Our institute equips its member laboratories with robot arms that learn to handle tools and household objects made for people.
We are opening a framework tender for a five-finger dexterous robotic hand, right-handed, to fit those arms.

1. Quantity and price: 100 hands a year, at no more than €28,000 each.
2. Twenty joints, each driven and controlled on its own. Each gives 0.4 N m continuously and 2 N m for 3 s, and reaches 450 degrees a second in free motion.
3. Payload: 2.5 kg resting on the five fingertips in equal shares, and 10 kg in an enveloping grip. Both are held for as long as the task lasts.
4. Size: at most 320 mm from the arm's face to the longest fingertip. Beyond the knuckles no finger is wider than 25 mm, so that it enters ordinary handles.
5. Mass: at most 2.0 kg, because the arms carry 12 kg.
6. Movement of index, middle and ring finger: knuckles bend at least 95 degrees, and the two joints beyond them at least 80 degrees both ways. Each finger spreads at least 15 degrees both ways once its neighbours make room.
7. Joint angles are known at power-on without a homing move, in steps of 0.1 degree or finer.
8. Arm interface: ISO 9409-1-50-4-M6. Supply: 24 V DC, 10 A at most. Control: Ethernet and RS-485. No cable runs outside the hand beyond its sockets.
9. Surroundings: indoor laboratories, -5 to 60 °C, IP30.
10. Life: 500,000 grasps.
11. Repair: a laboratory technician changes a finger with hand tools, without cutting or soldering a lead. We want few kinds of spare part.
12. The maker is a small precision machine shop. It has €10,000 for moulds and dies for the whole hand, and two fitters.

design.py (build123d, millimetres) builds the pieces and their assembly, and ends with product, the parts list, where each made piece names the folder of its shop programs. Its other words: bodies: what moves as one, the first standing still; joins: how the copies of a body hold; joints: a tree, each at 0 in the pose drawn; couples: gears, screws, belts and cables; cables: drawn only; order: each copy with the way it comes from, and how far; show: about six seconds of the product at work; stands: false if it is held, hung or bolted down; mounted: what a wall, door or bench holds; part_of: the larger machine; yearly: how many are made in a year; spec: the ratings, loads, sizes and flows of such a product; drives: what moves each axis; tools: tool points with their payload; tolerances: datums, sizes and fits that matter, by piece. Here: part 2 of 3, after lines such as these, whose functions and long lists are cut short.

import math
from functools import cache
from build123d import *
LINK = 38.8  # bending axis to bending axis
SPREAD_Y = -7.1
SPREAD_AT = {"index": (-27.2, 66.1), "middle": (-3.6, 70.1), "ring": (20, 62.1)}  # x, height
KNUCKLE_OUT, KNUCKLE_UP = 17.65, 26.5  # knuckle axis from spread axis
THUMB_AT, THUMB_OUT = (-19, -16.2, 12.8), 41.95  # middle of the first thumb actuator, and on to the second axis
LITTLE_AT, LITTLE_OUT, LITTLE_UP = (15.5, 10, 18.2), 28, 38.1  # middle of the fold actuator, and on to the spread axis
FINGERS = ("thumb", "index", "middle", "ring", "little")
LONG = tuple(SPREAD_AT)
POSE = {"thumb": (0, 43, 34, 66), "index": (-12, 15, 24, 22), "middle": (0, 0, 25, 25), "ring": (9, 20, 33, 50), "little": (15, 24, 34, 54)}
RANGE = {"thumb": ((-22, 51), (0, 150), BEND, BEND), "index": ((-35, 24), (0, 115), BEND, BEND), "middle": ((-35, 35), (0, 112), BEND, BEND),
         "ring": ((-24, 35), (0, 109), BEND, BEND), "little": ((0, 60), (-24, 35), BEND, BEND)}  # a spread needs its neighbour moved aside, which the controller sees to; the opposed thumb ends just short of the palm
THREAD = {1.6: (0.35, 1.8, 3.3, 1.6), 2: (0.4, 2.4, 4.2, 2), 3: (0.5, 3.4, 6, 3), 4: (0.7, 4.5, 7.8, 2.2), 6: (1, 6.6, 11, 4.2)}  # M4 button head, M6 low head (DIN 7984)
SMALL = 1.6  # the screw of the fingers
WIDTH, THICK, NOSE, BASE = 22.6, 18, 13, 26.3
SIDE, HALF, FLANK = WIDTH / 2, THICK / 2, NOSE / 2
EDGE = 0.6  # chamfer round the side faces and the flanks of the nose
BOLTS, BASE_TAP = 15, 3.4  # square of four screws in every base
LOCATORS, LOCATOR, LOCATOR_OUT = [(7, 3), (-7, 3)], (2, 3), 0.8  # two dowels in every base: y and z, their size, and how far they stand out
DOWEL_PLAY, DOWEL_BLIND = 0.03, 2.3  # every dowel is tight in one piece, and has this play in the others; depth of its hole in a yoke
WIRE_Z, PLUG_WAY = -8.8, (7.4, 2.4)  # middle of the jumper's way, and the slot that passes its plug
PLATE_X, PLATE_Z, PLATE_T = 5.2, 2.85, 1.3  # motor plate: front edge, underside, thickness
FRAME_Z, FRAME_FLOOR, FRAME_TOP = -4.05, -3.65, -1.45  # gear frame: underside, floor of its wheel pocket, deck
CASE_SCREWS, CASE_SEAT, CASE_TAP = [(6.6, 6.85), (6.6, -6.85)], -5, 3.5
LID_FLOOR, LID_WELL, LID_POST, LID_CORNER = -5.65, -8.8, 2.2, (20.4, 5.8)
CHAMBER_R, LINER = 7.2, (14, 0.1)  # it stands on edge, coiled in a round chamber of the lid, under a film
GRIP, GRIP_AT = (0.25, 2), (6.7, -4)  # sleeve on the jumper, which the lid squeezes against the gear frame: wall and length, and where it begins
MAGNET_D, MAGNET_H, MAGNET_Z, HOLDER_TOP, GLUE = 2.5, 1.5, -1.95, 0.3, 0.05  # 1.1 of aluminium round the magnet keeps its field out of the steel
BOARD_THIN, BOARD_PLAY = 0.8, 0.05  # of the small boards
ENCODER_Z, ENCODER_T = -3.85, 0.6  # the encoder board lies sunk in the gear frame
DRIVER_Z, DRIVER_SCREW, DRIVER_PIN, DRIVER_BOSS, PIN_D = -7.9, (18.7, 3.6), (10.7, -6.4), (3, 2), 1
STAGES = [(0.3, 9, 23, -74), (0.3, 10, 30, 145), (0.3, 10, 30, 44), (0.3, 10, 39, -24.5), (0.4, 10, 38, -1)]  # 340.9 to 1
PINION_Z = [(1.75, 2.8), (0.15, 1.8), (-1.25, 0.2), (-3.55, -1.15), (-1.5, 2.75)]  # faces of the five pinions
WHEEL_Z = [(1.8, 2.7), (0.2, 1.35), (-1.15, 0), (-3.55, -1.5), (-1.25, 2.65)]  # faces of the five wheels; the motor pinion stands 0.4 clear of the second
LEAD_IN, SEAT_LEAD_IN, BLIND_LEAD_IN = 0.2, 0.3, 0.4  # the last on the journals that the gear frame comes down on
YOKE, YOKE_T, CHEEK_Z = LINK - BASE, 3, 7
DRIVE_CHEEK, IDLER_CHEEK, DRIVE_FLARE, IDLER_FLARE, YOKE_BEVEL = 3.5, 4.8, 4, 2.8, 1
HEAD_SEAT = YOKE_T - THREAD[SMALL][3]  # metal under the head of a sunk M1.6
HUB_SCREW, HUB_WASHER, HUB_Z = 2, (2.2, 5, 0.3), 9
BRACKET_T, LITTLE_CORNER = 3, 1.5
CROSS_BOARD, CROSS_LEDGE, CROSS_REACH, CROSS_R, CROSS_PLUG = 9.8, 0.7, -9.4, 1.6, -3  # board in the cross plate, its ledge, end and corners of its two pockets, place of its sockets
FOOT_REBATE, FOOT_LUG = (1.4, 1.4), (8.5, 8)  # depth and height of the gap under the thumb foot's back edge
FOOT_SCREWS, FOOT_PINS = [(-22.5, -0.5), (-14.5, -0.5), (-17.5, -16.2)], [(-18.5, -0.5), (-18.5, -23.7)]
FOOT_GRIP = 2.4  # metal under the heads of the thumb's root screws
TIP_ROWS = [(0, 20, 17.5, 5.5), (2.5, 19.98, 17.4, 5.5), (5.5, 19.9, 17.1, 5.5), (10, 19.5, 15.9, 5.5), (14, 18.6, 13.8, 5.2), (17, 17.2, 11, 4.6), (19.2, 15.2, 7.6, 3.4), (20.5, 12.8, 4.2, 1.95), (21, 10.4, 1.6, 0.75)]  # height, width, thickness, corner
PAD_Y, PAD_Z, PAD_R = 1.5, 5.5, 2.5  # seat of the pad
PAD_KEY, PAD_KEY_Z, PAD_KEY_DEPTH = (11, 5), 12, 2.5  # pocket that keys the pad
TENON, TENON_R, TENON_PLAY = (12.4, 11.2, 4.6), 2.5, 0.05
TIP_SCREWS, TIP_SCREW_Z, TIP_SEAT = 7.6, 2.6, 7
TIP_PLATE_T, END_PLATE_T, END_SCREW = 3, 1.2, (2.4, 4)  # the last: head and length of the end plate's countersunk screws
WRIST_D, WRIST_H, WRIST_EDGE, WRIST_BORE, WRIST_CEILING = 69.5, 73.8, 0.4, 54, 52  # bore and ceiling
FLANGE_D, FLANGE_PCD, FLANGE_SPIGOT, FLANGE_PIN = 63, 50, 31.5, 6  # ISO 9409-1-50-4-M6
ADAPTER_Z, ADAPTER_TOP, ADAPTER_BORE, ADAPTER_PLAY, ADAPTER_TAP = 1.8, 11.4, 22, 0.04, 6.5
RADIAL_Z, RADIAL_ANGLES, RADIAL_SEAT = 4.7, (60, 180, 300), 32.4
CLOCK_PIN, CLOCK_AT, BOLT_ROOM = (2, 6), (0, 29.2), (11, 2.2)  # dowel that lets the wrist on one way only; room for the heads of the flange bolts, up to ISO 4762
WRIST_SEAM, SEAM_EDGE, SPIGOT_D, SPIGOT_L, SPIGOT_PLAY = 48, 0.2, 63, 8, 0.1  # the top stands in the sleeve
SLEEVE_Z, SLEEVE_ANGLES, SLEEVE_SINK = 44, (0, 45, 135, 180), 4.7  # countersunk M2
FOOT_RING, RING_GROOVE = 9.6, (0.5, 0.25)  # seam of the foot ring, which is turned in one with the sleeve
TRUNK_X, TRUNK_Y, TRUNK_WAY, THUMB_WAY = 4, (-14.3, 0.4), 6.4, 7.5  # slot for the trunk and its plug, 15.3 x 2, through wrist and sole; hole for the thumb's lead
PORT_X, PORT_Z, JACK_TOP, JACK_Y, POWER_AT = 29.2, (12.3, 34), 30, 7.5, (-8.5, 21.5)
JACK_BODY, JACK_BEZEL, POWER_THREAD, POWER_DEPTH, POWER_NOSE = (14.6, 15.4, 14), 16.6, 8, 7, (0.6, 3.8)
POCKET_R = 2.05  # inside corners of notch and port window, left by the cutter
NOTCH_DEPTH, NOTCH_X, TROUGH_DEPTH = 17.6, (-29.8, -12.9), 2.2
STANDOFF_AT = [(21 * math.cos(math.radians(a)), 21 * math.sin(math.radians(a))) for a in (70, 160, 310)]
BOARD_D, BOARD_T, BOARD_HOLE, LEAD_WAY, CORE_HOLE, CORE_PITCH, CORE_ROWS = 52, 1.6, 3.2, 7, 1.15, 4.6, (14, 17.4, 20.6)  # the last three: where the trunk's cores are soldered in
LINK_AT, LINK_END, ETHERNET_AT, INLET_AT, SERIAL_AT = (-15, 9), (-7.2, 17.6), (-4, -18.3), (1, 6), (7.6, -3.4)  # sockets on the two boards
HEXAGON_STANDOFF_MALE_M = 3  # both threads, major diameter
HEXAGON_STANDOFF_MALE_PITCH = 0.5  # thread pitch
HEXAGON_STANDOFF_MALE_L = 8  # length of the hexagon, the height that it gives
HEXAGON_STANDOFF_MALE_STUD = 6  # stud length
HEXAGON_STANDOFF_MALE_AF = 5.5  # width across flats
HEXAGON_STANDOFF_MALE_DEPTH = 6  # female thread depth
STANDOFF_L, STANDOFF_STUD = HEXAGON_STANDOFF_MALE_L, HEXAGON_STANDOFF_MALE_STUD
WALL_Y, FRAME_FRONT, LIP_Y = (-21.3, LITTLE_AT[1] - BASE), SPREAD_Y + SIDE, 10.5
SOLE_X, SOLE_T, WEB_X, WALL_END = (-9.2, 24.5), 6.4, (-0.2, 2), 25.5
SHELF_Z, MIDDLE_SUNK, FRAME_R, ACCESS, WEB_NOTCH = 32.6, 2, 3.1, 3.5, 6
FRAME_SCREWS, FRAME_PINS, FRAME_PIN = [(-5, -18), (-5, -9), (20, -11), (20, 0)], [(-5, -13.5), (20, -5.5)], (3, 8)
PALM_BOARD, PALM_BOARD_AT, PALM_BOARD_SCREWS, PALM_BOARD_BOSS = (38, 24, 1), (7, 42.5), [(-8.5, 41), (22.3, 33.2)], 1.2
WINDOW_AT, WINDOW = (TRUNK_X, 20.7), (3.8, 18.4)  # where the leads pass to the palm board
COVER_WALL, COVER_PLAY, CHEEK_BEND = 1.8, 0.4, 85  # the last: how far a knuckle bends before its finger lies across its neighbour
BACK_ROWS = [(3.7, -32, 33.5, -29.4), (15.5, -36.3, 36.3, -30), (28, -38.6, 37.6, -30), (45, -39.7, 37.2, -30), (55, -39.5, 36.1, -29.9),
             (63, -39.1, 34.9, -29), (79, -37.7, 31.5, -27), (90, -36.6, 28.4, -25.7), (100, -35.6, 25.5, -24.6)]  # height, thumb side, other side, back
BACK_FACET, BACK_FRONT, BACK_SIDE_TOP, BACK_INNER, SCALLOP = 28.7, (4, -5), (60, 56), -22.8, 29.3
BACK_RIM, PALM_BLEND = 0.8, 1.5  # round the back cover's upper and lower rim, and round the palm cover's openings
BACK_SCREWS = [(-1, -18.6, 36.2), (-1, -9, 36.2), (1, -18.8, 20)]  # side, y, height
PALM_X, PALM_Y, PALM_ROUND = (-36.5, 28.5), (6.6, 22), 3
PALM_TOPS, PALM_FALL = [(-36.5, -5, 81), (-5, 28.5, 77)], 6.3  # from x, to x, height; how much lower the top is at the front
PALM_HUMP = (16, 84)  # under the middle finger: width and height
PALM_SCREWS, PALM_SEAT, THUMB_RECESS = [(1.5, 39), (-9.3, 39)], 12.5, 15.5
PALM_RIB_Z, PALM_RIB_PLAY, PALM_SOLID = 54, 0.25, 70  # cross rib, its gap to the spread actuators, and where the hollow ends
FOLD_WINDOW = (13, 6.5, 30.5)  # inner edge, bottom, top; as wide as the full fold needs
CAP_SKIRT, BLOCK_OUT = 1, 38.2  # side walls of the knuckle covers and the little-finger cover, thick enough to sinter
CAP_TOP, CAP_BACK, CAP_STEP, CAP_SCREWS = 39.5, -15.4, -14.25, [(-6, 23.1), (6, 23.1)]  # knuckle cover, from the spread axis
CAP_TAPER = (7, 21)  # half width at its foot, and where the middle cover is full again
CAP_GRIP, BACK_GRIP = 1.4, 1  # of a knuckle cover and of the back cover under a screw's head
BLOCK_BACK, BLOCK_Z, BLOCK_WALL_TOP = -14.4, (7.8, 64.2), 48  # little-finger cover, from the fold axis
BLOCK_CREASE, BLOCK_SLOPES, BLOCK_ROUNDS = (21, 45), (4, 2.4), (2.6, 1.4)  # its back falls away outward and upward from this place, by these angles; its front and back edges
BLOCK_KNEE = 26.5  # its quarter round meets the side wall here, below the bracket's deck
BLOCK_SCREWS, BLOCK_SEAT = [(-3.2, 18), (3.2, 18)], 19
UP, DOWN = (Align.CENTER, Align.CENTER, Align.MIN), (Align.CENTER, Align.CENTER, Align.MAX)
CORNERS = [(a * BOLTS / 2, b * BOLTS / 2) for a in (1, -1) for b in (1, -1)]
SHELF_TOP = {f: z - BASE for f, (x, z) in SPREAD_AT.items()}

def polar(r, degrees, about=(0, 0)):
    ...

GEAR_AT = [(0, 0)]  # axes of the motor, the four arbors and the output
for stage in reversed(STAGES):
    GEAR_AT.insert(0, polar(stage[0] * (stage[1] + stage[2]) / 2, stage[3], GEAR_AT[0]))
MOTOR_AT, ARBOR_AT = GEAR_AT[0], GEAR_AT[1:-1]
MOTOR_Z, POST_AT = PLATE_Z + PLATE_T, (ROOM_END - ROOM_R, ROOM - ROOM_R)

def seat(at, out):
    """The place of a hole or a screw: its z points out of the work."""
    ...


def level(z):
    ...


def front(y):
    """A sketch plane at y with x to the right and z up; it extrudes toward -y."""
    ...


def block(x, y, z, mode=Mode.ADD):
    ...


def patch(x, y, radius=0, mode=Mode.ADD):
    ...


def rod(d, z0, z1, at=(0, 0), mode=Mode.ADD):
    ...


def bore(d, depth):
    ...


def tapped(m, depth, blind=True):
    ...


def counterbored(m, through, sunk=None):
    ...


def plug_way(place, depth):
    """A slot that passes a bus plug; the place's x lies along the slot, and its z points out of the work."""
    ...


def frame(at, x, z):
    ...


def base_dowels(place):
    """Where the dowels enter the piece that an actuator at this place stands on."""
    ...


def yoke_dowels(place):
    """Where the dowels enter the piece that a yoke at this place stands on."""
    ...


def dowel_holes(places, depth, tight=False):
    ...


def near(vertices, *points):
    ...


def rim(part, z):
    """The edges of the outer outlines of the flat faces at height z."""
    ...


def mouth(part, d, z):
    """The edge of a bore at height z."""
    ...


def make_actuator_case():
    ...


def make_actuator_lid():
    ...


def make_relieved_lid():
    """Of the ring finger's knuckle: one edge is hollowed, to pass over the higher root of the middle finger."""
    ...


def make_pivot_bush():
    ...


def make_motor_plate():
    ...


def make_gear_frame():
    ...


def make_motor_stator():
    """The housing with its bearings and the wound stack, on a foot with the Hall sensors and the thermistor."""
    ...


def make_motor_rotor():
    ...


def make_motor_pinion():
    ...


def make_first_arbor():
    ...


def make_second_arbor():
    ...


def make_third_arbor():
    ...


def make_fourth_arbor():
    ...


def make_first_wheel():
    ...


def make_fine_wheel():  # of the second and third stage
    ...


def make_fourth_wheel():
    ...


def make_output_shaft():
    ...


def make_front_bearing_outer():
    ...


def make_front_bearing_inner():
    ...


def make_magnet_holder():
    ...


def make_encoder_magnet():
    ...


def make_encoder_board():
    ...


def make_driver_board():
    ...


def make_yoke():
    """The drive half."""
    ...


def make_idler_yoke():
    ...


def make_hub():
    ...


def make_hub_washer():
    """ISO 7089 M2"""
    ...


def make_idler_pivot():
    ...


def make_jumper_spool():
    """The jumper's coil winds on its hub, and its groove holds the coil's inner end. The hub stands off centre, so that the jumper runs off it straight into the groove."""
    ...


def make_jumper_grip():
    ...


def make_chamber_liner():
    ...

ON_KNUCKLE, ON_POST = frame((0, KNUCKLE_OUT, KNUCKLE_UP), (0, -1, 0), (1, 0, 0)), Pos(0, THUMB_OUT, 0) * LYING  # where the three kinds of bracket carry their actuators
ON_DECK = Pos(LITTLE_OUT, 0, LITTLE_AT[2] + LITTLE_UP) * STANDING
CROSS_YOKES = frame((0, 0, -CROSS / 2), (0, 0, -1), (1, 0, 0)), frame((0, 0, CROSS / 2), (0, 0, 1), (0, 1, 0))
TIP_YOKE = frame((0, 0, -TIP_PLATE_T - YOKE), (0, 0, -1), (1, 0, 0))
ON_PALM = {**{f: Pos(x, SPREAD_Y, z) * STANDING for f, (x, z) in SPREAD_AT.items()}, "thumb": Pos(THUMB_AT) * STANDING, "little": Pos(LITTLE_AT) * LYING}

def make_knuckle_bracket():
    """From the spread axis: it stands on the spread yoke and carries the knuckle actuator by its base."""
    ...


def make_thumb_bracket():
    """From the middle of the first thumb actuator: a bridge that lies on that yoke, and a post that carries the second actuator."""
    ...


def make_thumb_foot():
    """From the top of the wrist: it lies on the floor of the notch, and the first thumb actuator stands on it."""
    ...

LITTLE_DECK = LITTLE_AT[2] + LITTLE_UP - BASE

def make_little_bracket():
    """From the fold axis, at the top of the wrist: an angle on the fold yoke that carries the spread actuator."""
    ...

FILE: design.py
def make_cross_board():
    with BuildPart() as board:
        with BuildSketch():
            RectangleRounded(CROSS_BOARD, CROSS_BOARD, CROSS_R)
        extrude(amount=BOARD_THIN)
    return board.part


# ================================================================ fingertips
@cache
def tip_dome():
    with BuildPart() as dome:
        for z, wide, thick, corner in TIP_ROWS:
            with BuildSketch(level(z)):
                RectangleRounded(wide, thick, corner)
        loft()
    return dome.part


def pad_room():
    """All that lies in front of the pad's seat, and the pocket that keys the pad."""
    with BuildPart() as room:
        with BuildSketch(Plane.YZ) as side:
            patch((PAD_Y, THICK), (PAD_Z, 2 * THICK))
            fillet(near(side.vertices(), (PAD_Y, PAD_Z)), PAD_R)
        extrude(amount=WIDTH, both=True)
        with BuildSketch(front(PAD_Y)):
            with Locations((0, PAD_KEY_Z)):
                SlotOverall(*PAD_KEY)
        extrude(amount=PAD_KEY_DEPTH)
    return room.part


TIP_SCREW_AT = [(x, TIP_SEAT, TIP_SCREW_Z) for x in (-TIP_SCREWS / 2, TIP_SCREWS / 2)]


def make_fingertip():
    wide, thick, high = TENON
    dome, room = tip_dome(), pad_room()
    with BuildPart() as tip:
        add(dome)
        add(room, mode=Mode.SUBTRACT)
        with BuildSketch():
            RectangleRounded(wide + TENON_PLAY, thick + TENON_PLAY, TENON_R)
        extrude(amount=high + 0.1, mode=Mode.SUBTRACT)
        with Locations(*[seat((x, HALF, z), (0, 1, 0)) for x, _, z in TIP_SCREW_AT]):
            counterbored(SMALL, HALF, HALF - TIP_SEAT)
    return tip.part


def make_finger_pad():
    dome, room = tip_dome(), pad_room()
    with BuildPart() as pad:
        add(dome)
        add(room, mode=Mode.INTERSECT)
    return pad.part


END_SINK = END_SCREW[0] + 0.1


def tenon_plate(thickness, is_tapped):
    wide, thick, high = TENON
    with BuildPart() as plate:
        with BuildSketch():
            RectangleRounded(WIDTH, THICK, EDGE)
        extrude(amount=-thickness)
        with BuildSketch():
            RectangleRounded(wide, thick, TENON_R)
        extrude(amount=high)
        chamfer(rim(plate, high), 0.3)
        with Locations(*CORNERS):
            tapped(SMALL, thickness, blind=False) if is_tapped else CounterSinkHole(THREAD[SMALL][1] / 2, END_SINK / 2, thickness, 90)
        if is_tapped:
            dowel_holes(yoke_dowels(TIP_YOKE), thickness)
        with Locations(*[seat((x, thick / 2, z), (0, 1, 0)) for x, _, z in TIP_SCREW_AT]):
            tapped(SMALL, BASE_TAP)
    return plate.part


def make_tip_plate():
    """On the last yoke of a long finger."""
    return tenon_plate(TIP_PLATE_T, True)


def make_end_plate():
    """On the base of the last actuator of thumb and little finger, centred by its countersunk screws."""
    return tenon_plate(END_PLATE_T, False)


# ================================================================ wrist and palm frame
RADIALS = [seat((*polar(RADIAL_SEAT, a), RADIAL_Z), (*polar(1, a), 0)) for a in RADIAL_ANGLES]
SLEEVE_SCREWS = [seat((*polar(WRIST_D / 2, a), SLEEVE_Z), (*polar(1, a), 0)) for a in SLEEVE_ANGLES]
FLANGE_BOLTS = [polar(FLANGE_PCD / 2, a) for a in range(45, 360, 90)]
ACCESS_AT = [(SPREAD_AT["ring"][0] - BOLTS / 2, SPREAD_Y + y) for y in (-BOLTS / 2, BOLTS / 2)]
THUMB_LEAD_AT = (THUMB_AT[0], THUMB_AT[1] - WIRE_Z)

JACK_Z = (PORT_Z[0] + JACK_TOP) / 2


def trunk_slot(wide):
    with BuildSketch() as slot:
        SlotCenterPoint((TRUNK_X, sum(TRUNK_Y) / 2), (TRUNK_X, TRUNK_Y[0]), wide)
    return slot.sketch


def make_wrist():
    """The top, which carries palm, thumb and boards."""
    x, y, _ = THUMB_AT
    with BuildPart() as wrist:
        rod(WRIST_D, WRIST_SEAM, WRIST_H)
        chamfer(rim(wrist, WRIST_H), WRIST_EDGE)
        chamfer(rim(wrist, WRIST_SEAM), SEAM_EDGE)
        rod(SPIGOT_D - SPIGOT_PLAY, WRIST_SEAM - SPIGOT_L, WRIST_SEAM)
        chamfer(rim(wrist, WRIST_SEAM - SPIGOT_L), 0.5)
        rod(WRIST_BORE, 0, WRIST_CEILING, mode=Mode.SUBTRACT)
        with Locations(*[place * Pos(0, 0, (SPIGOT_D - WRIST_D) / 2) for place in SLEEVE_SCREWS]):
            tapped(2, (SPIGOT_D - WRIST_BORE) / 2 + 0.1, blind=False)
        with BuildSketch(level(WRIST_H)) as notch:  # for the first thumb actuator
            patch((NOTCH_X[0], x + HALF + 0.4), (y - SIDE - 2, y + SIDE + FOOT_LUG[0] + 0.4))
            patch(NOTCH_X, (-WRIST_D, y))
            fillet(notch.vertices().group_by(Axis.Y)[-1] + near(notch.vertices(), (x + HALF, y - SIDE - 2)), POCKET_R)
        extrude(amount=-NOTCH_DEPTH, mode=Mode.SUBTRACT)
        with BuildSketch(level(WRIST_H)):  # the second thumb actuator dips in here as it swings
            patch((x - HALF - 0.4, x + HALF + 0.4), (0, y + THUMB_OUT - 3), POCKET_R)
            patch((-WRIST_D, x), (y + THUMB_OUT - HALF, y + THUMB_OUT - 3))
        extrude(amount=-TROUGH_DEPTH, mode=Mode.SUBTRACT)
        with Locations(*[seat((*at, WRIST_CEILING), (0, 0, -1)) for at in FRAME_SCREWS]):
            counterbored(3, WRIST_H - WRIST_CEILING)
        with Locations(*[(*at, WRIST_H) for at in STANDOFF_AT]):  # tapped from above, below a clearance hole
            tapped(3, WRIST_H - WRIST_CEILING, blind=False)
            bore(THREAD[3][1], WRIST_H - WRIST_CEILING - STANDOFF_STUD - 1)
        with Locations(*[(*at, WRIST_H) for at in FOOT_SCREWS]):
            bore(THREAD[3][1], WRIST_H - WRIST_CEILING)
        rod(THUMB_WAY, WRIST_CEILING, WRIST_H, THUMB_LEAD_AT, Mode.SUBTRACT)
        extrude(level(WRIST_CEILING) * trunk_slot(TRUNK_WAY), WRIST_H - WRIST_CEILING, mode=Mode.SUBTRACT)
        with Locations(*[(*at, WRIST_H) for at in FRAME_PINS]):
            bore(FRAME_PIN[0], FRAME_PIN[1] / 2 + 1)
        dowel_holes([(*at, WRIST_H - NOTCH_DEPTH) for at in FOOT_PINS], LOCATOR[1] / 2, tight=True)
    return wrist.part


def make_wrist_sleeve():
    wide, deep = RING_GROOVE
    with BuildPart() as sleeve:
        rod(WRIST_D, 0, WRIST_SEAM)
        chamfer(rim(sleeve, 0), WRIST_EDGE)
        chamfer(rim(sleeve, WRIST_SEAM), SEAM_EDGE)
        with BuildSketch(level(FOOT_RING - wide / 2)):
            Circle(WRIST_D / 2)
            Circle(WRIST_D / 2 - deep, mode=Mode.SUBTRACT)
        extrude(amount=wide, mode=Mode.SUBTRACT)
        rod(FLANGE_D, 0, ADAPTER_TOP, mode=Mode.SUBTRACT)  # takes the adapter, and the arm's 63 h8 flange
        rod(SPIGOT_D, WRIST_SEAM - SPIGOT_L - 0.2, WRIST_SEAM, mode=Mode.SUBTRACT)
        chamfer(mouth(sleeve, FLANGE_D, 0) + mouth(sleeve, SPIGOT_D, WRIST_SEAM), SEAT_LEAD_IN)
        rod(WRIST_BORE, 0, WRIST_SEAM, mode=Mode.SUBTRACT)
        with Locations(*[seat((*at, ADAPTER_TOP), (0, 0, -1)) for at in FLANGE_BOLTS]):
            bore(*BOLT_ROOM)
        with Locations(seat((*CLOCK_AT, ADAPTER_TOP), (0, 0, -1))):
            bore(CLOCK_PIN[0] + 0.1, CLOCK_PIN[1] / 2)
        with BuildSketch(Plane.YZ.offset(PORT_X)):  # port window
            patch((-WRIST_D / 2, JACK_Y - JACK_BEZEL / 2), PORT_Z, POCKET_R)
            patch((-JACK_BEZEL, JACK_Y + JACK_BEZEL / 2 + 0.2), (PORT_Z[0], JACK_TOP), POCKET_R)
        extrude(amount=WRIST_D / 2, mode=Mode.SUBTRACT)
        with BuildSketch(Plane.YZ.offset(PORT_X)):
            with Locations((JACK_Y, JACK_Z)):
                RectangleRounded(JACK_BODY[0] + 0.1, JACK_BODY[1] + 0.1, 1.55)
        extrude(amount=-JACK_BODY[2], mode=Mode.SUBTRACT)
        with Locations(seat((PORT_X, *POWER_AT), (1, 0, 0))):
            bore(POWER_THREAD, 8)
        with Locations(*[place * Pos(0, 0, 3) for place in RADIALS]):
            counterbored(4, 6, 3)
        with Locations(*SLEEVE_SCREWS):
            CounterSinkHole(THREAD[2][1] / 2, SLEEVE_SINK / 2, (WRIST_D - SPIGOT_D) / 2 + 0.1, 90)
    return sleeve.part


def make_arm_adapter():  # ISO 9409-1-50-4-M6
    with BuildPart() as adapter:
        rod(FLANGE_D - ADAPTER_PLAY, ADAPTER_Z, ADAPTER_TOP)
        rod(FLANGE_SPIGOT - ADAPTER_PLAY / 2, 0, ADAPTER_Z)
        chamfer(rim(adapter, 0) + rim(adapter, ADAPTER_TOP), 0.5)
        rod(ADAPTER_BORE, 0, ADAPTER_TOP, mode=Mode.SUBTRACT)
        with Locations(*[(*at, ADAPTER_TOP) for at in FLANGE_BOLTS]):
            counterbored(6, ADAPTER_TOP)
        with Locations((*CLOCK_AT, ADAPTER_TOP)):
            bore(CLOCK_PIN[0], CLOCK_PIN[1] / 2 + 0.5)
        rod(FLANGE_PIN, 0, ADAPTER_TOP, (FLANGE_PCD / 2, 0), Mode.SUBTRACT)
        with Locations(*[place * Pos(0, 0, FLANGE_D / 2 - RADIAL_SEAT) for place in RADIALS]):
            tapped(4, ADAPTER_TAP)
    return adapter.part


def frame_outline(*lower):
    """Seen from the back: the stepped bar that the spread actuators stand on, and under it the given corners from left to right."""
    (a, _), (b, _), (c, _) = SPREAD_AT.values()
    index, middle, ring = SHELF_TOP.values()
    with BuildSketch() as outline:
        corners = [(a - HALF - 0.5, SHELF_Z), *lower, (c + HALF, SHELF_Z), (c + HALF, ring), (b + SIDE, ring), (b + SIDE, middle), (b - SIDE, middle), (b - SIDE, index), (a - HALF - 0.5, index)]
        Polygon(*corners, align=None)
        turns_in = lambda p, q, r: (q[0] - p[0]) * (r[1] - q[1]) < (q[1] - p[1]) * (r[0] - q[0])
        fillet(near(outline.vertices(), *[q for p, q, r in zip(corners, corners[1:], corners[2:]) if turns_in(p, q, r)]), FRAME_R)
    return outline.sketch


def make_palm_frame():
    back, face = WALL_Y
    x, _, z = LITTLE_AT
    middle, step, (left, right), (start, end) = SPREAD_AT["middle"][0], THUMB_AT[1] + SIDE - 0.3, WEB_X, SOLE_X
    heel = [(left, SHELF_Z), (left, SOLE_T), (start, SOLE_T), (start, 0)]
    wall = [(end, 0), (end, SOLE_T + 0.6), (WALL_END, SOLE_T + 3), (WALL_END, SHELF_Z)]
    sole = [(end, 0), (end, SOLE_T), (right, SOLE_T), (right, SHELF_Z)]
    with BuildPart() as palm:
        extrude(front(face) * frame_outline(*heel, *wall), face - back)
        extrude(front(step) * frame_outline(*heel, *sole), step - face)
        extrude(front(FRAME_FRONT) * frame_outline((left, SHELF_Z), (left, 0), *sole), FRAME_FRONT - step)
        block((middle - HALF, middle + HALF), (FRAME_FRONT, LIP_Y), (SHELF_Z + MIDDLE_SUNK, SHELF_TOP["middle"]))  # lip for the palm cover
        with Locations(*[seat((a, back, h), (0, -1, 0)) for a, h in PALM_BOARD_SCREWS]):
            Cylinder(2.2, PALM_BOARD_BOSS, align=UP)
        with Locations(*[seat((a, back - PALM_BOARD_BOSS, h), (0, -1, 0)) for a, h in PALM_BOARD_SCREWS]):
            tapped(2, 3.6)
        for finger, (a, _) in SPREAD_AT.items():
            with Locations(*[(a + dx, SPREAD_Y + dy, SHELF_TOP[finger]) for dx, dy in CORNERS]):
                bore(THREAD[SMALL][1], SHELF_TOP[finger] - SHELF_Z)
            plug_way(Pos(a, SPREAD_Y - WIRE_Z, SHELF_TOP[finger]), SHELF_TOP[finger] - SHELF_Z)
            dowel_holes(base_dowels(ON_PALM[finger]), SHELF_TOP[finger] - SHELF_Z if finger == "ring" else LOCATOR[1] - LOCATOR_OUT, tight=True)
        dowel_holes(base_dowels(ON_PALM["little"]), face - back, tight=True)
        with Locations(*[seat((x + dx, back, z + dz), (0, -1, 0)) for dx, dz in CORNERS]):
            counterbored(SMALL, face - back, face - back - 1.4)
        plug_way(frame((x, back, z - WIRE_Z), (1, 0, 0), (0, -1, 0)), face - back)
        extrude(trunk_slot(WINDOW[0]), SOLE_T + FRAME_R, mode=Mode.SUBTRACT)
        with BuildSketch(front(face)):
            with Locations(WINDOW_AT):
                SlotOverall(WINDOW[1], WINDOW[0], rotation=90)
        extrude(amount=face - back, mode=Mode.SUBTRACT)
        with BuildSketch(front(FRAME_FRONT)):  # the leads of index and middle finger cross the web here
            patch((left - FRAME_R, right + FRAME_R), (SHELF_Z - WEB_NOTCH, SHELF_Z))
        extrude(amount=WEB_NOTCH, mode=Mode.SUBTRACT)
        with Locations(*[seat((middle + dx, SPREAD_Y + dy, 0), (0, 0, -1)) for dx, dy in CORNERS]):
            bore(ACCESS, SHELF_Z + MIDDLE_SUNK)
        for holes, d in ((ACCESS_AT, ACCESS), (FRAME_SCREWS, 3), (FRAME_PINS, FRAME_PIN[0] + DOWEL_PLAY)):
            with Locations(*[(*at, SOLE_T) for at in holes]):
                bore(d, SOLE_T)
        with Locations(*[seat((a, LIP_Y, h), (0, 1, 0)) for a, h in PALM_SCREWS]):
            tapped(3, 5)
        with Locations(*BACK_MOUNTS):
            tapped(2, 3.6)
    return palm.part


BACK_MOUNTS = [seat((WALL_END if side > 0 else SPREAD_AT["index"][0] - HALF - 0.5, y, z), (side, 0, 0)) for side, y, z in BACK_SCREWS]


def round_board(*ways):
    """It hangs with its parts downward. ways: the ends of the slots that leads pass through."""
    with BuildPart() as board:
        with BuildSketch():
            Circle(BOARD_D / 2)
            with Locations(*[(x, -y) for x, y in STANDOFF_AT]):
                Circle(BOARD_HOLE / 2, mode=Mode.SUBTRACT)
            for a, b in ways:
                SlotCenterPoint((Vector(a) + Vector(b)) / 2, b, LEAD_WAY, mode=Mode.SUBTRACT)
        extrude(amount=BOARD_T)
    return board.part


def make_controller_board():
    return round_board(((TRUNK_X, -TRUNK_Y[0]), (TRUNK_X, BOARD_D / 2)))  # open at the edge, so that it slips over the trunk


def make_power_board():
    bare = round_board(*[((x - 1.5, y), (x + 1.5, y)) for x, y in (LINK_AT, ETHERNET_AT)])
    with BuildPart() as board:
        add(bare)
        with Locations(*[(TRUNK_X, y, BOARD_T) for y in CORE_ROWS[:2]]), GridLocations(CORE_PITCH, 0, 2, 1):
            bore(CORE_HOLE, BOARD_T)
    return board.part


def make_palm_board():
    wide, high, thick = PALM_BOARD
    with BuildPart() as board:
        with BuildSketch():
            RectangleRounded(wide, high, 1.5)
            with Locations(*[(x - PALM_BOARD_AT[0], z - PALM_BOARD_AT[1]) for x, z in PALM_BOARD_SCREWS]):
                Circle(1.1, mode=Mode.SUBTRACT)
        extrude(amount=thick)
    return board.part


def make_power_socket():
    """DC jack for a 5.5 x 2.5 plug, IEC 60130-10, whose coupling nut screws onto the nose; z points out of the wrist."""
    collar, nose = POWER_NOSE
    with BuildPart() as socket:
        rod(POWER_THREAD, -POWER_DEPTH, nose)
        chamfer(rim(socket, nose), 0.5)
        with BuildSketch():
            RegularPolygon(4.5, 6, major_radius=False)
        extrude(amount=collar)
        rod(5.7, nose - 9, nose, mode=Mode.SUBTRACT)
        rod(2.5, nose - 9, nose - 1.2)
    return socket.part


def make_ethernet_jack():
    """Snap-in RJ45 socket; z points out of the wrist."""
    wide, high, long = JACK_BODY
    face, wall = WRIST_D / 2 - PORT_X, PORT_X - math.sqrt((WRIST_BORE / 2) ** 2 - (JACK_Y + 2) ** 2)
    with BuildPart() as jack:
        with BuildSketch():
            RectangleRounded(wide, high, 1.6)
        extrude(amount=-long)
        with BuildSketch():
            RectangleRounded(JACK_BEZEL, JACK_TOP - PORT_Z[0] - 0.3, 2.1)
        extrude(amount=face)
        block((-5.9, 5.9), (-3.2, 3.7), (face - 14, face), Mode.SUBTRACT)  # mouth for an 8P8C plug, IEC 60603-7
        block((-3.1, 3.1), (-5, -3.2), (face - 14, face), Mode.SUBTRACT)
        block((-2, 2), (-6.2, -5), (face - 14, face), Mode.SUBTRACT)
        for way in (1, -1):
            block((-2, 2), (way * (high / 2 - 1.3), way * (high / 2 - 0.6)), (-long, -1), Mode.SUBTRACT)  # behind each latch
            with BuildSketch(Plane.YZ):
                Polygon(*[(way * high / 2, -wall), (way * (high / 2 + 0.5), -wall), (way * high / 2, -wall - 3)][::way], align=None)
            extrude(amount=2, both=True)
    return jack.part


def make_hexagon_standoff_male_standoff():
    up, down = (Align.CENTER, Align.CENTER, Align.MIN), (Align.CENTER, Align.CENTER, Align.MAX)
    with BuildPart() as standoff:
        Cylinder(0.59 * HEXAGON_STANDOFF_MALE_AF, HEXAGON_STANDOFF_MALE_L, align=up)
        chamfer(standoff.edges().filter_by(GeomType.CIRCLE), 0.08 * HEXAGON_STANDOFF_MALE_AF)  # turned ends, which cut the hexagon's corners
        with BuildSketch():
            RegularPolygon(HEXAGON_STANDOFF_MALE_AF / 2, 6, major_radius=False, rotation=30)
        extrude(amount=HEXAGON_STANDOFF_MALE_L, mode=Mode.INTERSECT)
        with Locations((0, 0, HEXAGON_STANDOFF_MALE_L)):
            Cylinder(HEXAGON_STANDOFF_MALE_M / 2, HEXAGON_STANDOFF_MALE_DEPTH, align=down, mode=Mode.SUBTRACT)  # female thread, at its major diameter
        Cylinder(HEXAGON_STANDOFF_MALE_M / 2 - 0.65 * HEXAGON_STANDOFF_MALE_PITCH, 1.5 * HEXAGON_STANDOFF_MALE_PITCH, align=down)  # undercut
        with Locations((0, 0, -1.5 * HEXAGON_STANDOFF_MALE_PITCH)):
            Cylinder(HEXAGON_STANDOFF_MALE_M / 2, HEXAGON_STANDOFF_MALE_STUD - 1.5 * HEXAGON_STANDOFF_MALE_PITCH, align=down)  # stud
        chamfer(standoff.edges().group_by(Axis.Z)[0], 0.6 * HEXAGON_STANDOFF_MALE_PITCH)
    return standoff.part


def dowel(d, length):
    """ISO 2338"""
    with BuildPart() as pin:
        rod(d, 0, length)
        chamfer(pin.edges().filter_by(GeomType.CIRCLE), 0.1 * d)
    return pin.part


def make_dowel():
    return dowel(*FRAME_PIN)


def make_clocking_dowel():
    return dowel(*CLOCK_PIN)


def make_link_dowel():
    return dowel(*LOCATOR)


def make_end_plate_screw():
    """Countersunk precision screw, JCIS 10-70"""
    (head, length), edge = END_SCREW, 0.1 * SMALL
    with BuildPart() as screw:
        with BuildSketch(Plane.XZ):
            Polygon((0, 0), (0, -length), (SMALL / 2 - edge, -length), (SMALL / 2, edge - length), (SMALL / 2, (SMALL - head) / 2), (head / 2, 0), align=None)
        revolve(axis=Axis.Z)
        with BuildSketch():
            with PolarLocations(0, 2, angular_range=180):
                Rectangle(head / 2, 0.35)
        extrude(amount=-0.6, mode=Mode.SUBTRACT)
    return screw.part


def make_sleeve_screw():
    """ISO 10642 M2x8"""
    with BuildPart() as screw:
        with BuildSketch(Plane.XZ):
            Polygon((0, 0), (0, -8), (0.8, -8), (1, -7.8), (1, -1.24), (2.24, 0), align=None)
        revolve(axis=Axis.Z)
        with BuildSketch():
            RegularPolygon(0.65, 6, major_radius=False)
        extrude(amount=-0.75, mode=Mode.SUBTRACT)
    return screw.part


def cap_screw(m, length):
    """ISO 4762"""
    head, key = {1.6: (3, 1.5), 2: (3.8, 1.5), 3: (5.5, 2.5)}[m]
    with BuildPart() as screw:
        rod(head, 0, m)
        rod(m, -length, 0)
        ends = screw.edges().group_by(Axis.Z)
        chamfer(ends[0] + ends[-1], 0.1 * m)
        with BuildSketch(level(m)):
            RegularPolygon(key / 2, 6, major_radius=False)
        extrude(amount=-0.55 * m, mode=Mode.SUBTRACT)
    return screw.part


def make_wrist_screw():
    """ISO 7380 M4x6"""
    with BuildPart() as screw:
        with BuildSketch(Plane.XZ):
            with BuildLine():
                Polyline((3.8, 0.35), (3.8, 0), (2, 0), (2, -5.6), (1.6, -6), (0, -6), (0, 2.2), (1.55, 2.2))
                RadiusArc((1.55, 2.2), (3.8, 0.35), 4.2)
            make_face()
        revolve(axis=Axis.Z)
        with BuildSketch(level(2.2)):
            RegularPolygon(1.25, 6, major_radius=False)
        extrude(amount=-1.3, mode=Mode.SUBTRACT)
    return screw.part


# ================================================================ covers
def back_body(wall):
    """The back cover's skin, or the room that lies a wall inside it."""
    with BuildPart() as body:
        for z, left, right, back in BACK_ROWS:
            left, right, back = left + wall, right - wall, back + wall
            facet = min(BACK_FACET - wall / 2, right - 2.5)
            corners = [(left, back), (facet, back), (right, back + right - facet)]
            with BuildSketch(level(z)) as section:
                Polygon((left, 10 + wall), *corners, (right, 10 + wall), align=None)
                fillet(near(section.vertices(), *corners), 3.2 - wall)
        loft()
    return body.part


def back_outline():
    """Seen from the back: an arc round each spread axis, a notch between two fingers, and the heel cut off."""
    arc = lambda finger, x: (x, SPREAD_AT[finger][1] + math.sqrt(SCALLOP**2 - (x - SPREAD_AT[finger][0]) ** 2))
    with BuildSketch() as outline:
        with BuildLine():
            Polyline(arc("ring", 38), (45, 70), (45, 15), (24.2, 4.6), (23, 3.9), (-45, 3.9), (-45, 80), arc("index", -42))
            for finger, a, b in (("index", -42, -17.6), ("middle", -13.3, 5.6), ("ring", 10, 38)):
                ThreePointArc(arc(finger, a), arc(finger, (a + b) / 2), arc(finger, b))
            Polyline(arc("index", -17.6), (-16.2, 91.2), (-14.7, 91.2), arc("middle", -13.3))
            Polyline(arc("middle", 5.6), (7, 87.6), (8.8, 87.6), arc("ring", 10))
        make_face()
    return outline.sketch


def make_back_cover():
    skin, room = back_body(0), back_body(COVER_WALL)
    with BuildPart() as hollow:
        add(room)
        with BuildSketch(front(20)):  # the heel keeps its wall
            Polygon((25, 0), (50, 0), (50, 19.5), (25, 7), align=None)
        extrude(amount=60, mode=Mode.SUBTRACT)
        for (side, y, z), mount in zip(BACK_SCREWS, BACK_MOUNTS):  # bosses that bear on the frame
            block((mount.position.X, side * 50), (-40, y + 3.5), (z - 3.5, z + 3.5), Mode.SUBTRACT)
    with BuildPart() as cover:
        add(skin)
        extrude(front(20) * back_outline(), 60, mode=Mode.INTERSECT)
        behind = cover.edges().filter_by(lambda e: e.bounding_box().max.Y < BACK_SCREWS[0][1])
        fillet(behind - behind.filter_by_position(Axis.Z, BACK_ROWS[1][0], BACK_ROWS[-3][0]), BACK_RIM)
        add(hollow.part, mode=Mode.SUBTRACT)
        for x, y, top in zip(((-50, 0), (0, 50)), BACK_FRONT, BACK_SIDE_TOP):  # the side walls end below the knuckles
            with BuildSketch(Plane.YZ.offset(x[0])) as cut:
                Polygon((y, 0), (20, 0), (20, 110), (BACK_INNER, 110), (BACK_INNER, top), (y, top), align=None)
                fillet(near(cut.vertices(), (y, top), (BACK_INNER, top)), 2)
            extrude(amount=x[1] - x[0], mode=Mode.SUBTRACT)
        block((SPREAD_AT["index"][0] - HALF - 0.5, 0), (WALL_Y[0] - 0.3, 20), (SHELF_Z - 0.3, 60), Mode.SUBTRACT)
        for half, low in ((HALF + 0.3, 0), (HALF + 5.6, THUMB_AT[2] + 2)):  # room for the first thumb actuator and its yoke
            block((THUMB_AT[0] - half, THUMB_AT[0] + half), (THUMB_AT[1] - SIDE - 0.3, 0), (low, SHELF_Z - 0.3), Mode.SUBTRACT)
        with Locations(*[place * Pos(0, 0, 20) for place in BACK_MOUNTS]):
            counterbored(2, 20, 20 - BACK_GRIP)
    return cover.part


def palm_body(wall):
    """The palm cover's skin, or the room that lies a wall inside it."""
    (left, right), (back, face) = PALM_X, PALM_Y
    x, _, z = THUMB_AT
    inner, low, high = FOLD_WINDOW
    with BuildPart() as body:
        if wall:
            block((left + wall, right - wall), (back - 1, face - wall), (0.3 + wall, PALM_SOLID))
        for x0, x1, top in PALM_TOPS * (not wall):
            with BuildPart() as mound:  # its top falls away to the front, so that the knuckle can bend to the end
                with BuildSketch(Plane.YZ.offset(x0)) as side:
                    Polygon((back, 0.3), (face, 0.3), (face, top - PALM_FALL), (back + 4, top), (back, top), align=None)
                    fillet(near(side.vertices(), (face, top - PALM_FALL), (back + 4, top)), 5)
                extrude(amount=x1 - x0)
                ends = [f for f in mound.faces().filter_by(Plane.YZ) if abs(f.center().X + 5) > 1]
                fillet([e for f in ends for e in f.edges() if e.center().Y > back + 0.1 and e.center().Z > 1], PALM_ROUND)
        if not wall:
            (wide, top), middle, rise = PALM_HUMP, SPREAD_AT["middle"][0], Vector(0, back - face, PALM_FALL)
            with BuildPart() as hump:
                with BuildSketch(front(face)):
                    SlotCenterPoint((middle, PALM_RIB_Z), (middle, top - PALM_FALL - wide / 2), wide)
                extrude(amount=rise.length, dir=rise)
                fillet(hump.faces().sort_by(Axis.Y)[-1].edges(), PALM_ROUND)
        with BuildSketch(front(face + 1)) as openings:
            with Locations((x, z)):
                Circle(THUMB_RECESS + wall)
            patch((left - 1, x), (-5, z + YOKE + wall))
            patch((inner - wall, right + 5), (low - wall, high + wall))
            patch((SOLE_X[1] - wall, right + 5), (-5, low))
            fillet(near(openings.vertices(), (inner, low), (inner, high)), 1 + wall)
        extrude(amount=face, mode=Mode.SUBTRACT)
        for y, corners in ((face + 0.3, [(-42, 52.5), (-10.5, 33.8), (-8, 20), (-42, 15)]), (back + 2, [(-42, 24), (-19, 23), (-17, 20), (-42, 15)])):
            with BuildSketch(front(y - wall)):  # hollow that the thumb swings through
                Polygon(*[(a + wall, b + wall / 2) for a, b in corners], align=None)
        loft(ruled=True, mode=Mode.SUBTRACT)
        if not wall:
            edges = body.faces().filter_by(Plane.XZ).sort_by(Axis.Y)[-1].edges()
            fillet(edges.filter_by(lambda e: e.bounding_box().max.Z < PALM_RIB_Z), PALM_BLEND)
    return body.part


def knuckle_sweep(finger):
    """What the nose of a knuckle actuator passes through as its finger spreads, seen from the back."""
    low, high = RANGE[finger][0]
    under, half = KNUCKLE_UP - HALF - 0.3, FLANK + 0.6
    swung = lambda a, x, z: polar(math.hypot(x, z), math.degrees(math.atan2(z, x)) - a, SPREAD_AT[finger])
    with BuildSketch() as swept:
        with BuildLine():
            ThreePointArc(swung(low, 0, under), swung((low + high) / 2, 0, under), swung(high, 0, under))
            Polyline(swung(high, 0, under), swung(high, half, under), swung(high, half, 50), swung(low, -half, 50), swung(low, -half, under), swung(low, 0, under))
        make_face()
    return swept.sketch


def cheek_sweep(finger, spread, neck):
    """What a cheek of a knuckle passes through as it bends, with its finger spread fully toward the middle."""
    ahead = polar(HALF + 3, 90 - CHEEK_BEND, (KNUCKLE_OUT, KNUCKLE_UP))
    with BuildPart() as swept:
        with BuildSketch(Plane.YZ):
            for end in (ahead, (KNUCKLE_OUT, 2 * KNUCKLE_UP)):
                SlotCenterPoint((Vector(end) + Vector(KNUCKLE_OUT, KNUCKLE_UP)) / 2, end, 2 * (neck + COVER_PLAY))
        extrude(amount=SIDE + COVER_PLAY, both=True)
    return Pos(SPREAD_AT[finger][0], SPREAD_Y, SPREAD_AT[finger][1]) * Rot(0, spread, 0) * swept.part


def make_palm_cover():
    skin, room = palm_body(0), palm_body(COVER_WALL)
    cheeks = [cheek_sweep("index", RANGE["index"][0][1], DRIVE_CHEEK), cheek_sweep("ring", RANGE["ring"][0][0], IDLER_CHEEK)]
    x, y, z = LITTLE_AT
    with BuildPart() as cover:
        add(skin)
        add(room, mode=Mode.SUBTRACT)
        with Locations(*[seat((a, LIP_Y, h), (0, 1, 0)) for a, h in PALM_SCREWS]):
            Cylinder(4.5, PALM_Y[1] - LIP_Y - 1, align=UP)
        inside, half = PALM_Y[1] - COVER_WALL, COVER_WALL / 2  # ribs pass the force of a grip on to the spread actuators
        block((PALM_X[0] + COVER_WALL, PALM_X[1] - COVER_WALL), (FRAME_FRONT + PALM_RIB_PLAY, inside), (PALM_RIB_Z - half, PALM_RIB_Z + half))
        for a, h in PALM_SCREWS:
            block((a - half, a + half), (LIP_Y + PALM_RIB_PLAY, inside), (h, PALM_SOLID))
        with Locations(*[seat((a, PALM_Y[1], h), (0, 1, 0)) for a, h in PALM_SCREWS]):
            counterbored(3, PALM_Y[1] - LIP_Y, PALM_Y[1] - PALM_SEAT)
        block((x - HALF - 0.4, PALM_X[1]), (0, y + HALF + 0.4), FOLD_WINDOW[1:], Mode.SUBTRACT)  # room for the fold actuator
        for finger in LONG:
            extrude(front(SPREAD_Y + KNUCKLE_OUT + HALF + 0.3) * knuckle_sweep(finger), 20, mode=Mode.SUBTRACT)
        add(cheeks, mode=Mode.SUBTRACT)  # reliefs behind the hump
    return cover.part

def knuckle_cover(skirt, low):
    """From the spread axis. skirt: -1 or 1 for a side wall at the edge of the hand, which reaches down to low."""
    face = KNUCKLE_OUT - BASE - BRACKET_T
    left, right = -SIDE - CAP_SKIRT * (skirt < 0), SIDE + CAP_SKIRT * (skirt > 0)
    with BuildPart() as cover:
        with BuildSketch(Plane.YZ.offset(left)) as side:
            Polygon((CAP_BACK, low), (KNUCKLE_OUT - SIDE + 0.6, low), (KNUCKLE_OUT - SIDE + 0.6, CAP_TOP - 1.5), (CAP_BACK + 2, CAP_TOP), (CAP_BACK, SCALLOP + 1), align=None)
            fillet(near(side.vertices(), (CAP_BACK + 2, CAP_TOP)), 5)
        extrude(amount=right - left)
        fillet([e for f in cover.faces().filter_by(Plane.YZ) for e in f.edges() if e.center().Z > low + 1 and e.center().Y < 5], 2.4)
        block((-SIDE - (skirt >= 0) * 2 - 0.1, SIDE + (skirt <= 0) * 2 + 0.1), (face, THICK), (low - 1, KNUCKLE_UP + HALF + 0.2), Mode.SUBTRACT)
        for side in (1, -1) * (not skirt):  # the middle cover narrows where its neighbours swing in
            with BuildSketch(front(face)):
                Polygon(*[(side * CAP_TAPER[0], low), (side * SIDE, low), (side * SIDE, CAP_TAPER[1])][::side], align=None)
            extrude(amount=face - CAP_BACK, mode=Mode.SUBTRACT)
        with Locations(seat((0, CAP_STEP, 0), (0, 1, 0))):
            bore(2 * SCALLOP + 0.8, 5)  # this part slides under the back cover
        with BuildSketch(front(face)):  # the jumper comes round the bracket in this groove
            with BuildLine():
                FilletPolyline((0, YOKE), (0, KNUCKLE_UP + 0.4), (WIRE_Z - 1, KNUCKLE_UP + 0.4), radius=4)
            trace(line_width=2.4)
        extrude(amount=1.6, mode=Mode.SUBTRACT)
        with Locations(*[seat((x, CAP_STEP, z), (0, -1, 0)) for x, z in CAP_SCREWS]):
            counterbored(SMALL, face - CAP_STEP, face - CAP_STEP - CAP_GRIP)
    return cover.part


def make_index_cover():
    return knuckle_cover(-1, 3)


def make_middle_cover():
    return knuckle_cover(0, 10)


def make_ring_cover():
    return knuckle_cover(1, 10)


def block_outline(wall):
    """The little-finger cover seen from the back: a quarter round below the bracket, and a rounded head."""
    inner, out, (low, high) = YOKE + BRACKET_T, BLOCK_OUT - wall, BLOCK_Z
    with BuildSketch() as outline:
        with BuildLine():
            Polyline((out, BLOCK_KNEE), (out, high - 8), (out - 7, high), (inner + 5, high), (inner - wall, high - 4), (inner - wall, low + wall), (22.5, low + wall))
            ThreePointArc((22.5, low + wall), (33.2 - wall, 18 + wall / 2), (out, BLOCK_KNEE))
        make_face()
        fillet(near(outline.vertices(), (out, high - 8), (out - 7, high), (inner + 5, high), (out, BLOCK_KNEE), (22.5, low)), 5)
    return outline.sketch


def make_little_cover():
    """From the fold axis, at the top of the wrist."""
    inner, under, (x, z), (outward, upward) = YOKE + BRACKET_T, LITTLE_DECK - BRACKET_T - 0.2, BLOCK_CREASE, BLOCK_SLOPES
    with BuildPart() as cover:
        extrude(front(SIDE) * block_outline(0), SIDE - BLOCK_BACK)
        for inward in ((-math.tan(math.radians(outward)), 1, 0), (0, 1, -math.tan(math.radians(upward)))):
            split(bisect_by=Plane((x, BLOCK_BACK, z), z_dir=inward))
        for side, radius in zip((1, -1), BLOCK_ROUNDS):
            edges = [e for f in cover.faces().filter_by(lambda f: side * f.normal_at().Y > 0.9) for e in f.edges()]
            fillet([e for e in edges if edges.count(e) == 1 and e.center().X > inner + 0.1], radius)
        block((inner - 1, LITTLE_OUT + HALF + 0.2), (-SIDE - 0.4, THICK), (under, 70), Mode.SUBTRACT)
        block((inner, 50), (-SIDE - 0.4, THICK), (BLOCK_WALL_TOP, 70), Mode.SUBTRACT)
        block((inner, 50), (4, THICK), (under, 70), Mode.SUBTRACT)
        with BuildPart(mode=Mode.SUBTRACT):  # hollow for the jumper, above the screws' boss
            extrude(front(SIDE - 1.2) * block_outline(COVER_WALL + 0.4), WIDTH - 2.4)
            block((0, 50), (-THICK, THICK), (BLOCK_SCREWS[0][1] + 3.4, under + 0.1), Mode.INTERSECT)
        with Locations(*[seat((BLOCK_OUT, y, z), (1, 0, 0)) for y, z in BLOCK_SCREWS]):
            counterbored(2, BLOCK_OUT - inner, BLOCK_OUT - BLOCK_SEAT)
    return cover.part


# ================================================================ where everything stands
def turn(degrees):
    return Rot(0, 0, degrees)


PALM = Pos(0, 0, WRIST_H)
CASE, YOKE_AT, MOUNT, TIP = {}, {}, {}, {}  # by (finger, joint): each actuator and its yoke; by finger: the bracket that moves with the first yoke, and the fingertip
for finger, (x, z) in SPREAD_AT.items():
    spread, knuckle, *bends = POSE[finger]
    CASE[finger, 0] = PALM * ON_PALM[finger]
    YOKE_AT[finger, 0] = CASE[finger, 0] * turn(-spread)
    MOUNT[finger] = PALM * Pos(x, SPREAD_Y, z) * Rot(0, spread, 0)
    CASE[finger, 1] = MOUNT[finger] * ON_KNUCKLE
    YOKE_AT[finger, 1] = CASE[finger, 1] * turn(90 - knuckle)
    for k, angle in enumerate(bends, 2):
        CASE[finger, k] = YOKE_AT[finger, k - 1] * Pos(-LINK, 0, 0)
        YOKE_AT[finger, k] = CASE[finger, k] * turn(-angle)
    TIP[finger] = YOKE_AT[finger, 3] * TIP_YOKE.inverse()

CASE["thumb", 0] = PALM * ON_PALM["thumb"]
YOKE_AT["thumb", 0] = CASE["thumb", 0] * turn(-POSE["thumb"][0])
MOUNT["thumb"] = PALM * Pos(THUMB_AT) * Rot(0, POSE["thumb"][0], 0)
CASE["thumb", 1] = MOUNT["thumb"] * ON_POST
YOKE_AT["thumb", 1] = CASE["thumb", 1] * turn(POSE["thumb"][1] - 90)
CASE["little", 0] = PALM * ON_PALM["little"]
YOKE_AT["little", 0] = CASE["little", 0] * turn(90 - POSE["little"][0])
MOUNT["little"] = PALM * Pos(*LITTLE_AT[:2], 0) * turn(POSE["little"][0])
CASE["little", 1] = MOUNT["little"] * ON_DECK
YOKE_AT["little", 1] = CASE["little", 1] * turn(-POSE["little"][1])
SHORT, CROSSING = ("thumb", "little"), {}
for finger in SHORT:  # their last two actuators stand nose down: the yoke is the fixed part
    CROSSING[finger] = YOKE_AT[finger, 1] * CROSS_YOKES[0].inverse()
    YOKE_AT[finger, 2] = CROSSING[finger] * CROSS_YOKES[1]
    CASE[finger, 2] = YOKE_AT[finger, 2] * turn(-POSE[finger][2])
    YOKE_AT[finger, 3] = CASE[finger, 2] * Pos(LINK, 0, 0)
    CASE[finger, 3] = YOKE_AT[finger, 3] * turn(-POSE[finger][3])
    TIP[finger] = CASE[finger, 3] * frame((BASE + END_PLATE_T, 0, 0), (0, 0, 1), (1, 0, 0))

JOINTS = [(finger, k) for finger in FINGERS for k in range(4)]
RELIEVED = ("ring", 1)
PLAIN = [j for j in JOINTS if j != RELIEVED]
WIRED = [(finger, k) for finger, k in JOINTS if k < 3 or finger in SHORT]  # a jumper passes their pivots
ROOTED = [(finger, k) for finger, k in JOINTS if k < 2]  # they stand on the frame or on a bracket


def gear_angle(joint, k):
    """Where a tooth of pinion k points, and with it a tooth of the wheel on the same arbor, worked back from the output."""
    if k == len(STAGES):
        across = Plane(CASE[joint].inverse() * YOKE_AT[joint]).x_dir
        return math.degrees(math.atan2(across.Y, across.X))
    _, pinion, wheel, bearing = STAGES[k]
    return bearing + 180 - (gear_angle(joint, k + 1) - bearing - 180 / wheel) % (360 / wheel) * wheel / pinion


def pinion_at(joint, k):
    return CASE[joint] * Pos(*GEAR_AT[k], 0) * turn(gear_angle(joint, k))


def wheel_at(joint, k):
    """Wheel k on its spline, with its lead-in toward the pinion beside it."""
    (under, over), above = WHEEL_Z[k], WHEEL_Z[k][0] > PINION_Z[k + 1][0]
    return pinion_at(joint, k + 1) * Pos(0, 0, over if above else under) * Rot(180 * above, 0, 0)


def base_screws(joint, grip):
    return [CASE[joint] * seat((BASE + grip, y, z), (1, 0, 0)) for y, z in CORNERS]


SHELF_GRIP = {f: SHELF_TOP[f] - SHELF_Z - MIDDLE_SUNK * (f == "middle") for f in LONG}
SUNK_BASES = [("thumb", 1), ("index", 1), ("middle", 1), ("ring", 1), ("little", 0), ("little", 1)]
CONTROLLER_Z = WRIST_CEILING - STANDOFF_L
POWER_Z = CONTROLLER_Z - BOARD_T - STANDOFF_L
FLIP = Rot(180, 0, 0)
POWER_PLACE = frame((PORT_X, *POWER_AT), (0, 1, 0), (1, 0, 0))
JACK_PLACE = frame((PORT_X, JACK_Y, JACK_Z), (0, 1, 0), (1, 0, 0))
PALM_BOARD_PLACE = PALM * frame((PALM_BOARD_AT[0], WALL_Y[0] - PALM_BOARD_BOSS, PALM_BOARD_AT[1]), (1, 0, 0), (0, -1, 0))


def copies(piece, places):
    return [place * piece for place in places]


def in_cases(piece, *places):
    return copies(piece, [CASE[j] * p for j in JOINTS for p in places or [Location()]])


def on_yokes(piece, *places):
    return copies(piece, [YOKE_AT[j] * p for j in JOINTS for p in places or [Location()]])


if __name__ == "__main__":
    screw = cache(cap_screw)
    assembly = Compound(children=[
        Location() * make_wrist(),  # Wrist-1
        Location() * make_wrist_sleeve(),  # Wrist sleeve-1
        *copies(make_sleeve_screw(), [place * Pos(0, 0, 2.24 - SLEEVE_SINK / 2) for place in SLEEVE_SCREWS]),  # Sleeve screw
        Location() * make_arm_adapter(),  # Arm adapter-1
        Pos(*CLOCK_AT, ADAPTER_TOP - CLOCK_PIN[1] / 2 - 0.5) * make_clocking_dowel(),  # Clocking dowel-1
        *copies(make_wrist_screw(), RADIALS),  # Wrist screw
        POWER_PLACE * make_power_socket(),  # Power socket-1
        JACK_PLACE * make_ethernet_jack(),  # Ethernet jack-1
        *copies(make_hexagon_standoff_male_standoff(), [Pos(*at, z) * FLIP for z in (WRIST_CEILING, CONTROLLER_Z - BOARD_T) for at in STANDOFF_AT]),  # Standoff
        Pos(0, 0, CONTROLLER_Z) * FLIP * make_controller_board(),  # Controller board-1
        Pos(0, 0, POWER_Z) * FLIP * make_power_board(),  # Power board-1
        *copies(screw(3, 6), [Pos(*at, POWER_Z - BOARD_T) * FLIP for at in STANDOFF_AT]),  # Power board screw
        PALM * make_palm_frame(),  # Palm frame-1
        *copies(make_dowel(), [PALM * Pos(*at, -FRAME_PIN[1] / 2 - 1) for at in FRAME_PINS]),  # Frame dowel
        *copies(screw(3, 25), [Pos(*at, WRIST_CEILING + THREAD[3][3]) * FLIP for at in FRAME_SCREWS]),  # Frame screw
        PALM_BOARD_PLACE * make_palm_board(),  # Palm board-1
        *copies(screw(2, 4), [PALM * seat((x, WALL_Y[0] - PALM_BOARD_BOSS - PALM_BOARD[2], z), (0, -1, 0)) for x, z in PALM_BOARD_SCREWS]),  # Palm board screw
        PALM * make_back_cover(),  # Back cover-1
        *copies(screw(2, 4), [PALM * place * Pos(0, 0, BACK_GRIP) for place in BACK_MOUNTS]),  # Back cover screw
        PALM * make_palm_cover(),  # Palm cover-1
        *copies(screw(3, 6), [PALM * seat((x, PALM_SEAT, z), (0, 1, 0)) for x, z in PALM_SCREWS]),  # Palm cover screw
        *in_cases(make_actuator_case()),  # Actuator case
        *copies(make_actuator_lid(), [CASE[j] for j in PLAIN]),  # Actuator lid
        CASE[RELIEVED] * make_relieved_lid(),  # Relieved actuator lid-1
        *in_cases(make_pivot_bush()),  # Pivot bush
        *in_cases(screw(SMALL, 12), *[Pos(*at, CASE_SEAT) * FLIP for at in CASE_SCREWS]),  # Case screw
        *in_cases(make_motor_plate()),  # Motor plate
        *in_cases(make_gear_frame()),  # Gear frame
        *in_cases(make_motor_stator(), Pos(*MOTOR_AT, MOTOR_Z)),  # Motor stator
        *in_cases(make_motor_rotor(), Pos(*MOTOR_AT, MOTOR_Z)),  # Motor rotor
        *copies(make_motor_pinion(), [pinion_at(j, 0) for j in JOINTS]),  # Motor pinion
        *copies(make_first_arbor(), [pinion_at(j, 1) for j in JOINTS]),  # First pinion arbor
        *copies(make_second_arbor(), [pinion_at(j, 2) for j in JOINTS]),  # Second pinion arbor
        *copies(make_third_arbor(), [pinion_at(j, 3) for j in JOINTS]),  # Third pinion arbor
        *copies(make_fourth_arbor(), [pinion_at(j, 4) for j in JOINTS]),  # Fourth pinion arbor
        *copies(make_first_wheel(), [wheel_at(j, 0) for j in JOINTS]),  # First gear wheel
        *copies(make_fine_wheel(), [wheel_at(j, k) for j in JOINTS for k in (1, 2)]),  # Fine gear wheel
        *copies(make_fourth_wheel(), [wheel_at(j, 3) for j in JOINTS]),  # Fourth gear wheel
        *on_yokes(make_output_shaft()),  # Output gear shaft
        *in_cases(make_front_bearing_outer(), Pos(0, 0, PLATE_Z)),  # Front bearing outer ring
        *on_yokes(make_front_bearing_inner(), Pos(0, 0, PLATE_Z)),  # Front bearing inner ring
        *on_yokes(make_magnet_holder()),  # Magnet holder
        *on_yokes(make_encoder_magnet(), Pos(0, 0, MAGNET_Z)),  # Encoder magnet
        *in_cases(make_encoder_board(), Pos(0, 0, ENCODER_Z)),  # Encoder board
        *copies(make_chamber_liner(), [CASE[j] * Pos(0, 0, FRAME_Z - LINER[1]) for j in WIRED]),  # Chamber liner
        *copies(make_jumper_grip(), [CASE[j] * frame((*GRIP_AT, (LID_FLOOR + FRAME_Z) / 2), (0, 0, 1), (1, 0, 0)) for j in WIRED]),  # Jumper grip
        *in_cases(make_driver_board(), Pos(0, 0, DRIVER_Z)),  # Driver board
        *in_cases(screw(SMALL, 4), Pos(*DRIVER_SCREW, DRIVER_Z) * FLIP),  # Driver board screw
        *on_yokes(make_yoke()),  # Yoke
        *on_yokes(make_idler_yoke()),  # Idler yoke
        *on_yokes(screw(SMALL, 4), *[seat((HEAD_SEAT - YOKE, y, z), (1, 0, 0)) for y, z in CORNERS]),  # Yoke screw
        *on_yokes(make_hub()),  # Hub
        *on_yokes(make_hub_washer(), Pos(0, 0, HUB_Z)),  # Hub washer
        *on_yokes(screw(HUB_SCREW, 8), Pos(0, 0, HUB_Z + HUB_WASHER[2])),  # Hub screw
        *on_yokes(make_idler_pivot()),  # Idler pivot
        *copies(make_jumper_spool(), [YOKE_AT[j] for j in WIRED]),  # Jumper spool
        *copies(make_link_dowel(), [p * Pos(0, 0, -LOCATOR_OUT) for j in JOINTS for p in yoke_dowels(YOKE_AT[j])]),  # Yoke dowel
        *copies(make_link_dowel(), [p * Pos(0, 0, LOCATOR_OUT - LOCATOR[1]) for j in ROOTED for p in base_dowels(CASE[j])]),  # Base dowel
        *copies(screw(SMALL, 4), [p for j in SUNK_BASES for p in base_screws(j, HEAD_SEAT)]),  # Base screw
        *copies(screw(SMALL, 5), base_screws(("thumb", 0), FOOT_GRIP)),  # Thumb root screw
        *copies(screw(SMALL, 10), base_screws(("index", 0), SHELF_GRIP["index"])),  # Index root screw
        *copies(screw(SMALL, 12), base_screws(("middle", 0), SHELF_GRIP["middle"])),  # Middle root screw
        *copies(screw(SMALL, 6), base_screws(("ring", 0), SHELF_GRIP["ring"])),  # Ring root screw
        *copies(make_knuckle_bracket(), [MOUNT[f] for f in LONG]),  # Knuckle bracket
        MOUNT["index"] * make_index_cover(),  # Index knuckle cover-1
        MOUNT["middle"] * make_middle_cover(),  # Middle knuckle cover-1
        MOUNT["ring"] * make_ring_cover(),  # Ring knuckle cover-1
        *copies(screw(SMALL, 4), [MOUNT[f] * seat((x, KNUCKLE_OUT - BASE - BRACKET_T - CAP_GRIP, z), (0, -1, 0)) for f in LONG for x, z in CAP_SCREWS]),  # Knuckle cover screw
        PALM * make_thumb_foot(),  # Thumb foot-1
        *copies(make_link_dowel(), [PALM * Pos(*at, -NOTCH_DEPTH - LOCATOR[1] / 2) for at in FOOT_PINS]),  # Thumb foot dowel
        *copies(screw(3, 8), [Pos(*at, WRIST_CEILING) * FLIP for at in FOOT_SCREWS]),  # Thumb foot screw
        MOUNT["thumb"] * make_thumb_bracket(),  # Thumb bracket-1
        MOUNT["little"] * make_little_bracket(),  # Little bracket-1
        MOUNT["little"] * make_little_cover(),  # Little cover-1
